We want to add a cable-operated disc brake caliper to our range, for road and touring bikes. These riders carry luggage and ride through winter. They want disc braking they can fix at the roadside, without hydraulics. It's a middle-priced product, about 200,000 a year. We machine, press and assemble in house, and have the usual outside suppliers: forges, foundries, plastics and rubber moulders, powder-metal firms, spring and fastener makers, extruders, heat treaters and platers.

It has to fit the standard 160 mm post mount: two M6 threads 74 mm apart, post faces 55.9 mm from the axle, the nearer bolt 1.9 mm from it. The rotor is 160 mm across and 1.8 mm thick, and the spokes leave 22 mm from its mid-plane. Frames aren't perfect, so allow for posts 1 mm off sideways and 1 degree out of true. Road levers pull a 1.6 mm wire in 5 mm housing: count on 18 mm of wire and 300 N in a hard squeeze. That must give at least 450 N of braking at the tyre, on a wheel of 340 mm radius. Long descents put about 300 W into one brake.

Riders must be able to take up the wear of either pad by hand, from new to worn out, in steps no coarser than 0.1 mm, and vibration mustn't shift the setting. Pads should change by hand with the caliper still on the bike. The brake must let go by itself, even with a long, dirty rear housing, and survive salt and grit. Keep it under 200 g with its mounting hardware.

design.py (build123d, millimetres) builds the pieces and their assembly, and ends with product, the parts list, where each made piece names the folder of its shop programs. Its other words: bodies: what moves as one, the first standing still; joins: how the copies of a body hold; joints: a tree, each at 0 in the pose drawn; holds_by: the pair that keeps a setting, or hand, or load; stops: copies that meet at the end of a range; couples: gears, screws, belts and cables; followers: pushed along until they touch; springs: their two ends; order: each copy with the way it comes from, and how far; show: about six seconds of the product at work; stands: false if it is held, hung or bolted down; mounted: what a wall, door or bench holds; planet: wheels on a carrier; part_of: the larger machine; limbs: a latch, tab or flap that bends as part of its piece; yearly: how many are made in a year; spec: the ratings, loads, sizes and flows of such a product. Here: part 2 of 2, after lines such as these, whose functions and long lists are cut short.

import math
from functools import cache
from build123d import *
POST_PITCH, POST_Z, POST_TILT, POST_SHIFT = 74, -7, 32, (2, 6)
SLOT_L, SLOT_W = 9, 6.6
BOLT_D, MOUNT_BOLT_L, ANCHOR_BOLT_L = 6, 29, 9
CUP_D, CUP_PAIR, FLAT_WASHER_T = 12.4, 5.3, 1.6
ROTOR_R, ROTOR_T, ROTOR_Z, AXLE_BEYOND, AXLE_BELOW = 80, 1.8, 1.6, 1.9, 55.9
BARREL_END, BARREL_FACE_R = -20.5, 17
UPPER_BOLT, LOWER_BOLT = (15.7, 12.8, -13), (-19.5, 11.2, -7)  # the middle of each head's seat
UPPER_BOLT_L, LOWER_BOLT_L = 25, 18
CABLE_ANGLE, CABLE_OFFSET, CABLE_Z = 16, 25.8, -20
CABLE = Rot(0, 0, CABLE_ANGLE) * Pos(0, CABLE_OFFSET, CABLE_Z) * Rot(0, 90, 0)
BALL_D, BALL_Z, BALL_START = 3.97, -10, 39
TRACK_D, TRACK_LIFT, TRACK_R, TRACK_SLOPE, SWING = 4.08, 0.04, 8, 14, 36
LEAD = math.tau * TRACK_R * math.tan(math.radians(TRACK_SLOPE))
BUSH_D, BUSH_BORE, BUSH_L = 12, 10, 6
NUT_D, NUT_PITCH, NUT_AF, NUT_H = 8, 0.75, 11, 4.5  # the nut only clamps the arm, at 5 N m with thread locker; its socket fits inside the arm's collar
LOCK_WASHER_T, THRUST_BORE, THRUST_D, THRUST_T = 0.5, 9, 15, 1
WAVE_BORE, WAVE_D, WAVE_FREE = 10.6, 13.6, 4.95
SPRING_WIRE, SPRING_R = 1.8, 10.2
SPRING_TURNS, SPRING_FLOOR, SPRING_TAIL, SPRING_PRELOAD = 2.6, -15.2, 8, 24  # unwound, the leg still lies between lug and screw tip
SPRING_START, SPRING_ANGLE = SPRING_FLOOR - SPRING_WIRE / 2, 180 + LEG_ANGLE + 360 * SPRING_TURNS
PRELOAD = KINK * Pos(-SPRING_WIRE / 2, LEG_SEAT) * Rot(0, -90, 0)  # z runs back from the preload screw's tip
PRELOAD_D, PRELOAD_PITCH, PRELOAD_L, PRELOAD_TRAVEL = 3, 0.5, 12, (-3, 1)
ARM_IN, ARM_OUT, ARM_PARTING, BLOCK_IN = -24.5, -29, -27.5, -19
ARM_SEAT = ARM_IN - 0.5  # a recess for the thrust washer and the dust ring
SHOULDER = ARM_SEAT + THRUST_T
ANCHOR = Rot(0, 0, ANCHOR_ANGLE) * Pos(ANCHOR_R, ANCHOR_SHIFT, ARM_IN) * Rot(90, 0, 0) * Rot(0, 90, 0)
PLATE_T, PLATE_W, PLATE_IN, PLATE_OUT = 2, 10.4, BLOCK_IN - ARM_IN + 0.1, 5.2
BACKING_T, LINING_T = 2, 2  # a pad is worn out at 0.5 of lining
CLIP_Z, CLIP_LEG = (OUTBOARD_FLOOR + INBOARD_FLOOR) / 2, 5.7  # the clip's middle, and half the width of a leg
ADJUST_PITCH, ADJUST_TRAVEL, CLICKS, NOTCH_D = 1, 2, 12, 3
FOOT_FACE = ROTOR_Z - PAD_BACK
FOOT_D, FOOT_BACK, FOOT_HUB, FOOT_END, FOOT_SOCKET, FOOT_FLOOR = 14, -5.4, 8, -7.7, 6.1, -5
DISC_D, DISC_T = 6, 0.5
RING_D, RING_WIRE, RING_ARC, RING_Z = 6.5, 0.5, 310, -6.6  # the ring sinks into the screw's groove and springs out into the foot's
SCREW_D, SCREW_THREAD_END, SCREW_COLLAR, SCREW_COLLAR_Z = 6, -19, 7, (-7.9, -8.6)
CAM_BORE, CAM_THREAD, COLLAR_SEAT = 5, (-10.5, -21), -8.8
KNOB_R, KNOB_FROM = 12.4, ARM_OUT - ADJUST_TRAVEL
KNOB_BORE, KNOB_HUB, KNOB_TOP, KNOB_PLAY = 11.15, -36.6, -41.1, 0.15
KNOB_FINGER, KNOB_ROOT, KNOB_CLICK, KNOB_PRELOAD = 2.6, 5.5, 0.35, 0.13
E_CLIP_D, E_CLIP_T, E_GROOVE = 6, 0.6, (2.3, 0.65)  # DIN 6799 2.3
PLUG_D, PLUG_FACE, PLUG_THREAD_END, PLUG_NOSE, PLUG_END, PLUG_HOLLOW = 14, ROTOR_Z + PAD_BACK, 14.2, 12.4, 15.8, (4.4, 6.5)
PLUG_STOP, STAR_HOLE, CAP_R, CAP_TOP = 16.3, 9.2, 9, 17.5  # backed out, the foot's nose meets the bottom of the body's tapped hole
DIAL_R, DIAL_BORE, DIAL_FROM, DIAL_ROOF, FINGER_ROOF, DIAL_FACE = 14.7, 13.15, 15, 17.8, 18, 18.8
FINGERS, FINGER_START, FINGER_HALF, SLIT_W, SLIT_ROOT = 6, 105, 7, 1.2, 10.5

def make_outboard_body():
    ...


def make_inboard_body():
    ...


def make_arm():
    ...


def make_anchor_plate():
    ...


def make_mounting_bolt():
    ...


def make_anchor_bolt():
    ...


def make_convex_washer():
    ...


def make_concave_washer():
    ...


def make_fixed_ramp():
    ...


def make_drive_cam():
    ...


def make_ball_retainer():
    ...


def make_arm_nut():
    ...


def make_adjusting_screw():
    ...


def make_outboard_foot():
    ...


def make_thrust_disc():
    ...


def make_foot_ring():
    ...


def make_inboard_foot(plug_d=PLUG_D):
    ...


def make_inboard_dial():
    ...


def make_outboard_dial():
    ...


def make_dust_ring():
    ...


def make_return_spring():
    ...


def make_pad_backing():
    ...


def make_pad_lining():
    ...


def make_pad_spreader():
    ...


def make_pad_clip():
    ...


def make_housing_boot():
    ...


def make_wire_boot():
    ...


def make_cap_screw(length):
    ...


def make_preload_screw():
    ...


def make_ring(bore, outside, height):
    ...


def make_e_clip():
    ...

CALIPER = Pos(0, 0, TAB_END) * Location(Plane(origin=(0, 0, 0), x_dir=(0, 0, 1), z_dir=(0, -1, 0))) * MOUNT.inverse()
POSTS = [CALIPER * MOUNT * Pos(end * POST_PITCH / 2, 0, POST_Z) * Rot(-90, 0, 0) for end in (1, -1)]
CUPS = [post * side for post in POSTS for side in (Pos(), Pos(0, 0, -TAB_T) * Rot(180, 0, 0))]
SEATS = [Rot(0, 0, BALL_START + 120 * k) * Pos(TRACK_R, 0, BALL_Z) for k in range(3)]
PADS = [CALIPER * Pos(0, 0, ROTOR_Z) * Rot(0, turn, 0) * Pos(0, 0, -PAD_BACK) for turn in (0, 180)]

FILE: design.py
if __name__ == "__main__":
    mounting_bolt, convex, concave, flat_washer = make_mounting_bolt(), make_convex_washer(), make_concave_washer(), make_ring(6.4, 12, FLAT_WASHER_T)
    backing, lining, ball = make_pad_backing(), make_pad_lining(), Sphere(BALL_D / 2)
    assembly = Compound(children=[
        CALIPER * make_outboard_body(),  # Outboard body-1
        CALIPER * make_inboard_body(),  # Inboard body-1
        CALIPER * Pos(UPPER_BOLT) * Rot(180, 0, 0) * make_cap_screw(UPPER_BOLT_L),  # Upper body bolt-1
        CALIPER * Pos(LOWER_BOLT) * Rot(180, 0, 0) * make_cap_screw(LOWER_BOLT_L),  # Lower body bolt-1
        CALIPER * Pos(0, 0, BARREL_END) * make_ring(BUSH_BORE, BUSH_D, BUSH_L),  # Bush-1
        CALIPER * make_fixed_ramp(),  # Fixed ramp-1
        *[CALIPER * seat * ball for seat in SEATS],  # Ball
        CALIPER * Pos(0, 0, BALL_Z) * make_ball_retainer(),  # Ball retainer-1
        CALIPER * make_drive_cam(),  # Drive cam-1
        CALIPER * make_return_spring(),  # Return spring-1
        CALIPER * make_dust_ring(),  # Dust ring-1
        CALIPER * Pos(0, 0, SHOULDER) * make_ring(WAVE_BORE, WAVE_D, BARREL_END - SHOULDER),  # Wave spring-1
        CALIPER * Pos(0, 0, ARM_SEAT) * make_ring(THRUST_BORE, THRUST_D, THRUST_T),  # Thrust washer-1
        CALIPER * make_arm(),  # Arm-1
        CALIPER * Pos(0, 0, ARM_OUT - LOCK_WASHER_T) * make_ring(8.4, 16, LOCK_WASHER_T),  # Lock washer-1
        CALIPER * Pos(0, 0, ARM_OUT - LOCK_WASHER_T - NUT_H) * make_arm_nut(),  # Arm nut-1
        CALIPER * PRELOAD * Pos(0, 0, PRELOAD_L) * make_preload_screw(),  # Preload screw-1
        CALIPER * ANCHOR * make_anchor_plate(),  # Anchor plate-1
        CALIPER * ANCHOR * Pos(0, 0, PLATE_T) * make_anchor_bolt(),  # Anchor bolt-1
        CALIPER * make_adjusting_screw(),  # Adjusting screw-1
        CALIPER * make_outboard_foot(),  # Outboard foot-1
        CALIPER * Pos(0, 0, FOOT_FLOOR - DISC_T) * make_thrust_disc(),  # Thrust disc-1
        CALIPER * Pos(0, 0, RING_Z) * make_foot_ring(),  # Foot ring-1
        CALIPER * make_outboard_dial(),  # Outboard dial-1
        CALIPER * Pos(0, 0, KNOB_TOP - E_CLIP_T) * make_e_clip(),  # Dial clip-1
        CALIPER * make_inboard_foot(),  # Inboard foot-1
        CALIPER * Rot(0, 0, FINGER_START) * make_inboard_dial(),  # Inboard dial-1
        *[pad * backing for pad in PADS],  # Pad backing
        *[pad * lining for pad in PADS],  # Pad lining
        CALIPER * Pos(0, 0, ROTOR_Z) * make_pad_spreader(),  # Pad spreader-1
        CALIPER * Pos(0, 0, CLIP_Z) * make_pad_clip(),  # Pad clip-1
        CALIPER * CABLE * make_housing_boot(),  # Housing boot-1
        CALIPER * CABLE * make_wire_boot(),  # Wire boot-1
        *[cup * convex for cup in CUPS],  # Convex washer
        *[cup * concave for cup in CUPS],  # Concave washer
        *[post * Pos(0, 0, CUP_PAIR) * flat_washer for post in POSTS],  # Flat washer
        *[post * Pos(0, 0, CUP_PAIR + FLAT_WASHER_T) * mounting_bolt for post in POSTS],  # Mounting bolt
    ])


CENTRE, INBOARD, OUTBOARD = CALIPER.position, (0, -1, 0), (0, 1, 0)


def made(name, material, finish, **more):
    return {name: {"folder": name.lower().replace(" ", "_"), "material": material, "finish": finish, **more}}


def spot(place):
    return (CALIPER * place).position


def along(place):
    return Plane(place).z_dir


def turns(travel, pitch=ADJUST_PITCH):
    return [round(360 * end / pitch) for end in travel]


def finger(name, dial, side, root, half, tip, back, turn=0, bend=10):
    """A click finger that lies along x and bends at its root (r, z); it reaches from its back to its tip along z."""
    place, ends = Rot(0, 0, turn), sorted((side * root[0], side * (DIAL_R + 1)))
    return {"name": name, "of": dial, "box": [[ends[0], -half, min(tip, back)], [ends[1], half, max(tip, back)]], "at": spot(place * Pos(side * root[0], 0, root[1])),
            "axis": along(CALIPER * place * Rot(math.copysign(90, side * (back - tip)), 0, 0)), "range": [0, bend]}


def put(*copies, way=INBOARD, travel=25):
    return {"put": list(copies), "from": way, "travel": travel}

BALLS = ["Ball-1", "Ball-2", "Ball-3"]
KNOB_CLICKS, DIAL_CLICKS = {"upper finger": 1, "lower finger": -1}, {"front finger": 1, "rear finger": -1}
CABLE_PULL, CLAMP, DRAG = 300, 3000, 1200  # newtons: on the wire from a hard squeeze of the hand lever, on the rotor, and along each pad

OUTBOARD_RANGE, INBOARD_RANGE = (COLLAR_SEAT - SCREW_COLLAR_Z[1], ADJUST_TRAVEL), (PLUG_END - PLUG_STOP, ADJUST_TRAVEL)

product = {
    "name": "Mechanical disc brake caliper",
    "yearly": 200000,
    "pieces": {
        **made("Outboard body", "aluminium 6061-T6", "#c4c6c8 paint"),
        **made("Inboard body", "aluminium 6061-T6", "#c4c6c8 paint"),
        **made("Arm", "aluminium A380", "#c4c6c8 paint"),
        **made("Fixed ramp", "case-hardening steel 16MnCr5", "phosphated steel"),
        **made("Drive cam", "case-hardening steel 16MnCr5", "phosphated steel"),
        **made("Ball retainer", "brass C260", "brass"),
        **made("Arm nut", "cold-heading steel C10C", "zinc steel"),
        **made("Return spring", "stainless spring steel 301", "stainless steel", flexible=True),
        **made("Dust ring", "acetal (POM)", "black plastic"),
        **made("Anchor plate", "steel DC01", "blackened steel"),  # on this plate and on the anchor and mounting bolts the finish is black zinc flake
        **made("Anchor bolt", "bolt steel 23MnB4", "blackened steel"),
        **made("Mounting bolt", "bolt steel 23MnB4", "blackened steel", hosted=True),
        **made("Convex washer", "aluminium 6061-T6", "aluminium"),
        **made("Concave washer", "aluminium 6061-T6", "aluminium"),
        **made("Adjusting screw", "bolt steel 23MnB4", "zinc steel"),
        **made("Outboard foot", "bolt steel 23MnB4", "zinc steel"),
        **made("Thrust disc", "steel DC01", "dark grey paint"),  # steel-backed bearing strip with a lining of bronze and PTFE
        **made("Foot ring", "stainless spring steel 301", "stainless steel", flexible=True),
        **made("Inboard foot", "case-hardening steel 16MnCr5", "zinc steel"),
        **made("Outboard dial", "acetal (POM)", "#9c1c28 plastic"),
        **made("Inboard dial", "PA6-GF30", "#9c1c28 plastic"),
        **made("Pad backing", "structural steel S355", "copper"),
        **made("Pad lining", "sintered bronze", "sintered bronze"),  # a friction mix of copper, iron, graphite and ceramic
        **made("Pad spreader", "stainless spring steel 301", "stainless steel", flexible=True),
        **made("Pad clip", "stainless spring steel 301", "stainless steel", flexible=True),
        **made("Housing boot", "rubber EPDM", "black rubber"),
        **made("Wire boot", "rubber EPDM", "black rubber"),
        "Upper body bolt": {"bought": f"ISO4762 M6x{UPPER_BOLT_L} with a locking patch", "material": "steel", "finish": "black zinc flake on steel"},
        "Lower body bolt": {"bought": f"ISO4762 M6x{LOWER_BOLT_L} with a locking patch", "material": "steel", "finish": "black zinc flake on steel"},
        "Preload screw": {"bought": f"ISO4026 M3x{PRELOAD_L} with a nylon locking patch", "material": "steel", "finish": "black zinc flake on steel"},
        "Lock washer": {"bought": "DIN137 M8", "finish": "zinc steel"},
        "Flat washer": {"bought": "ISO7089 M6"},
        "Ball": {"bought": f"BALL {BALL_D}"},
        "Bush": {"bought": "wrapped composite bush 10 x 12 x 6", "material": "mild steel strip with sintered bronze and PTFE lining", "finish": "tin-plated steel", "grams": 1.6},
        "Wave spring": {"bought": f"crest-to-crest wave spring for bore 14, shaft 10, 3 turns, free height {WAVE_FREE}, 22 N at 2.18", "material": "stainless spring steel", "finish": "stainless steel",
                        "grams": 0.3},
        "Thrust washer": {"bought": f"shim ring {THRUST_BORE} x {THRUST_D} x {THRUST_T}, steel, DIN 988", "material": "spring steel", "finish": "steel, oiled", "grams": 0.9},
        "Dial clip": {"bought": f"DIN6799 {E_GROOVE[0]}", "finish": "stainless steel"},
    },
    "bodies": {
        "posts": [],
        "caliper": ["Outboard body-1", "Inboard body-1", "Upper body bolt-1", "Lower body bolt-1", "Bush-1", "Fixed ramp-1", "Return spring-1", "Wave spring-1", "Pad spreader-1",
                    "Pad clip-1", "Housing boot-1", "Wire boot-1"],
        "cam": ["Drive cam-1", "Thrust washer-1", "Dust ring-1", "Arm-1", "Lock washer-1", "Arm nut-1", "Anchor plate-1", "Anchor bolt-1"],  # the dust ring is led by the spring's leg
        "preload screw": ["Preload screw-1"],
        "balls": ["Ball retainer-1"],
        **{ball: [ball] for ball in BALLS},
        "outboard adjuster": ["Adjusting screw-1", "Foot ring-1", "Outboard dial-1", "Dial clip-1"],
        "outboard foot": ["Outboard foot-1", "Thrust disc-1"],
        "outboard pad": ["Pad backing-1", "Pad lining-1"],
        "inboard dial": ["Inboard dial-1"],
        "inboard foot": ["Inboard foot-1"],
        "inboard pad": ["Pad backing-2", "Pad lining-2"],
    },
    "joins": [
        ["Bush-1", "Outboard body-1", "press"],
        ["Dial clip-1", "Adjusting screw-1", "snap"],
        ["Foot ring-1", "Adjusting screw-1", "snap"],
        ["Inboard dial-1", "Inboard body-1", "snap"],
        ["Housing boot-1", "Outboard body-1", "press"],  # stretched over the cable stop by hand
        ["Wire boot-1", "Outboard body-1", "snap"],
        *[[f"Pad lining-{k}", f"Pad backing-{k}", "braze"] for k in (1, 2)],  # no filler: the lining is sintered onto the backing's copper plating
    ],
    "joints": [
        # With its bolts loose the caliper also tilts and skews by about 2 degrees on the spherical washers
        {"name": "centring", "type": "slide", "on": "posts", "moves": "caliper", "at": POSTS[0].position, "axis": INBOARD, "range": [(BOLT_D - SLOT_L) / 2, (SLOT_L - BOLT_D) / 2],
         "holds_by": ["Convex washer-1", "Outboard body-1"]},
        # The ramp is no thread: its balls roll, and lose about a twentieth of the work
        {"name": "brake", "type": "screw", "on": "caliper", "moves": "cam", "at": CENTRE, "axis": OUTBOARD, "pitch": -LEAD, "range": [0, SWING]},
        {"name": "balls", "type": "screw", "on": "caliper", "moves": "balls", "at": CENTRE, "axis": OUTBOARD, "pitch": -LEAD, "range": [0, SWING / 2]},
        *[{"name": f"{ball} rolls", "type": "hinge", "on": "balls", "moves": ball, "at": spot(seat), "axis": along(CALIPER * seat * Rot(0, 90, 0))} for ball, seat in zip(BALLS, SEATS)],
        {"name": "preload", "type": "screw", "on": "cam", "moves": "preload screw", "at": spot(PRELOAD), "axis": -along(CALIPER * PRELOAD), "pitch": PRELOAD_PITCH,
         "range": turns(PRELOAD_TRAVEL, PRELOAD_PITCH), "holds_by": ["Preload screw-1", "Return spring-1"]},  # its nylon patch holds it too; past this range it unscrews
        {"name": "outboard wear", "type": "screw", "on": "cam", "moves": "outboard adjuster", "at": CENTRE, "axis": INBOARD, "pitch": ADJUST_PITCH, "range": turns(OUTBOARD_RANGE),
         "holds_by": ["upper finger", "Arm-1"]},
        {"name": "swivel", "type": "hinge", "on": "outboard adjuster", "moves": "outboard foot", "at": CENTRE, "axis": INBOARD},
        {"name": "outboard pad", "type": "slide", "on": "caliper", "moves": "outboard pad", "at": CENTRE, "axis": INBOARD, "range": [OUTBOARD_RANGE[0], 2.3]},  # new linings meet there; worn ones go further
        {"name": "inboard wear", "type": "hinge", "on": "caliper", "moves": "inboard dial", "at": CENTRE, "axis": OUTBOARD, "range": turns(INBOARD_RANGE),
         "holds_by": ["front finger", "Inboard body-1"]},  # inward, the pad meets the rotor and ends the travel
        {"name": "inboard foot", "type": "slide", "on": "inboard dial", "moves": "inboard foot", "at": CENTRE, "axis": OUTBOARD, "range": INBOARD_RANGE},
        {"name": "inboard pad", "type": "slide", "on": "caliper", "moves": "inboard pad", "at": CENTRE, "axis": OUTBOARD, "range": INBOARD_RANGE},
    ],
    "couples": [
        {"follows": "balls", "drive": "brake", "ratio": 0.5, "between": ["Ball-1", "Drive cam-1"], "friction": True, "planet": True},
        *[{"follows": f"{ball} rolls", "drive": "brake", "ratio": TRACK_R / BALL_D, "between": [ball, "Fixed ramp-1"], "friction": True, "planet": True} for ball in BALLS],
        {"follows": "inboard foot", "drive": "inboard wear", "ratio": ADJUST_PITCH / 360, "between": ["Inboard body-1", "Inboard foot-1"]},
    ],
    "followers": [
        {"joint": "outboard pad", "between": ["Pad backing-1", "Outboard foot-1"], "toward": -1},
        *[{"joint": name, "between": [name, "Arm-1"], "toward": -1} for name in KNOB_CLICKS],
        *[{"joint": name, "between": [name, "Inboard body-1"], "toward": -1} for name in DIAL_CLICKS],
        {"joint": "inboard pad", "between": ["Pad backing-2", "Inboard foot-1"], "toward": -1},
    ],
    "limbs": [
        *[finger(name, "Outboard dial-1", side, (KNOB_ROOT, -37.7), KNOB_FINGER / 2 + 0.3, KNOB_FROM + 0.1, KNOB_TOP) for name, side in KNOB_CLICKS.items()],
        *[finger(name, "Inboard dial-1", side, (SLIT_ROOT, 18.4), 1.6, DIAL_FROM - 0.1, DIAL_FACE + 0.1, FINGER_START, 5.5) for name, side in DIAL_CLICKS.items()],
    ],
    "stops": [
        {"joint": "brake", "at": 0, "between": ["Ball-1", "Drive cam-1"]},
        {"joint": "brake", "at": SWING, "between": ["Arm-1", "Outboard body-1"]},
        {"joint": "outboard wear", "at": turns(OUTBOARD_RANGE)[0], "between": ["Adjusting screw-1", "Drive cam-1"]},
        {"joint": "outboard wear", "at": turns(OUTBOARD_RANGE)[1], "between": ["Outboard dial-1", "Arm-1"]},
        {"joint": "inboard foot", "at": INBOARD_RANGE[0], "between": ["Inboard foot-1", "Inboard body-1"]},
    ],
    "springs": [
        {"copy": "Return spring-1", "from": ["caliper", spot(Rot(0, 0, SPRING_ANGLE) * Pos(SPRING_R, SPRING_TAIL, SPRING_START))], "to": ["preload screw", spot(PRELOAD)]},
        {"copy": "Wave spring-1", "from": ["caliper", spot(Pos(0, 0, BARREL_END))], "to": ["cam", spot(Pos(0, 0, SHOULDER))]},
        {"copy": "Pad spreader-1", "from": ["outboard pad", spot(Pos(11.5, 0, FOOT_FACE + BACKING_T))], "to": ["inboard pad", spot(Pos(11.5, 0, PLUG_FACE - BACKING_T))]},
    ],
    "order": [
        {"put": ["Outboard body-1"]},
        put("Bush-1", way=OUTBOARD),
        put("Fixed ramp-1"),
        put("Ball retainer-1"),
        put(*BALLS),
        {"group": "drive", "steps": [{"put": ["Drive cam-1"]}, put("Adjusting screw-1", travel=40), put("Foot ring-1"),
                                     {"group": "foot", "steps": [{"put": ["Outboard foot-1"]}, put("Thrust disc-1", way=OUTBOARD)]}, put("@foot")]},
        put("@drive", travel=45),
        put("Pad clip-1"),
        {"group": "inboard half", "steps": [{"put": ["Inboard body-1"]}, put("Inboard foot-1", way=OUTBOARD), put("Inboard dial-1")]},
        put("@inboard half"),
        put("Upper body bolt-1", "Lower body bolt-1", way=OUTBOARD, travel=40),
        # A block in the empty pad pocket holds the cam on its balls until the nut is on; the preload screw then winds the spring up
        *[put(name, way=OUTBOARD) for name in ("Return spring-1", "Wave spring-1", "Dust ring-1", "Thrust washer-1", "Arm-1", "Lock washer-1", "Arm nut-1", "Outboard dial-1")],
        put("Dial clip-1", way=along(CALIPER * Rot(90, 0, 0)), travel=6),
        put("Preload screw-1", way=along(CALIPER * PRELOAD)),
        *[put(name, way=along(CALIPER * ANCHOR)) for name in ("Anchor plate-1", "Anchor bolt-1")],
        {"group": "pads", "steps": [
            {"put": ["Pad spreader-1"]},
            {"group": "outboard pad", "steps": [{"put": ["Pad backing-1"]}, put("Pad lining-1")]},
            {"group": "inboard pad", "steps": [{"put": ["Pad backing-2"]}, put("Pad lining-2", way=OUTBOARD)]},
            put("@outboard pad", way=OUTBOARD), put("@inboard pad")]},
        put("@pads", way=along(CALIPER * Rot(90, 0, 0)), travel=35),
        put("Housing boot-1", way=along(CALIPER * CABLE)),
        put("Wire boot-1", way=along(CALIPER * CABLE * Rot(180, 0, 0)), travel=5),
        *[put(f"{name}-1", f"{name}-3", way=(-1, 0, 0)) for name in ("Convex washer", "Concave washer")],
        *[put(f"{name}-1", f"{name}-2", way=(-1, 0, 0), travel=35) for name in ("Flat washer", "Mounting bolt")],
        *[put(f"{name}-2", f"{name}-4", way=(1, 0, 0)) for name in ("Convex washer", "Concave washer")],
    ],
    "show": [
        {"move": {"brake": SWING}, "seconds": 1}, {"move": {"brake": 0}, "seconds": 0.7},
        {"move": {"inboard wear": 180}, "seconds": 1.3}, {"move": {"outboard wear": 180}, "seconds": 1.3},
        {"move": {"brake": SWING}, "seconds": 1}, {"move": {"brake": 0}, "seconds": 0.7},
    ],
    "spec": {
        # The hand works the arm through the bicycle's lever and cable
        "work": [{"drive": "brake", "by": "hand", "out": "outboard pad", "travel": 1.2, "newtons": CLAMP, "rated": CABLE_PULL * CABLE_OFFSET}],
        "loads": [{"joint": "brake", "newton_metres": CABLE_PULL * CABLE_OFFSET / 1000},
                  *[{"on": f"Pad backing-{k}", "newtons": DRAG, "way": along(CALIPER * Rot(0, 90, 0))} for k in (1, 2)]],
        "grams": 191,
        "mates": [["Outboard body-1", f"holes {POST_PITCH}"], ["Mounting bolt-1", "M6"]],
    },
    "stands": False,
    "part_of": "bicycle",
    "mounted": ["Mounting bolt-1", "Mounting bolt-2", "Concave washer-2", "Concave washer-4"],
}
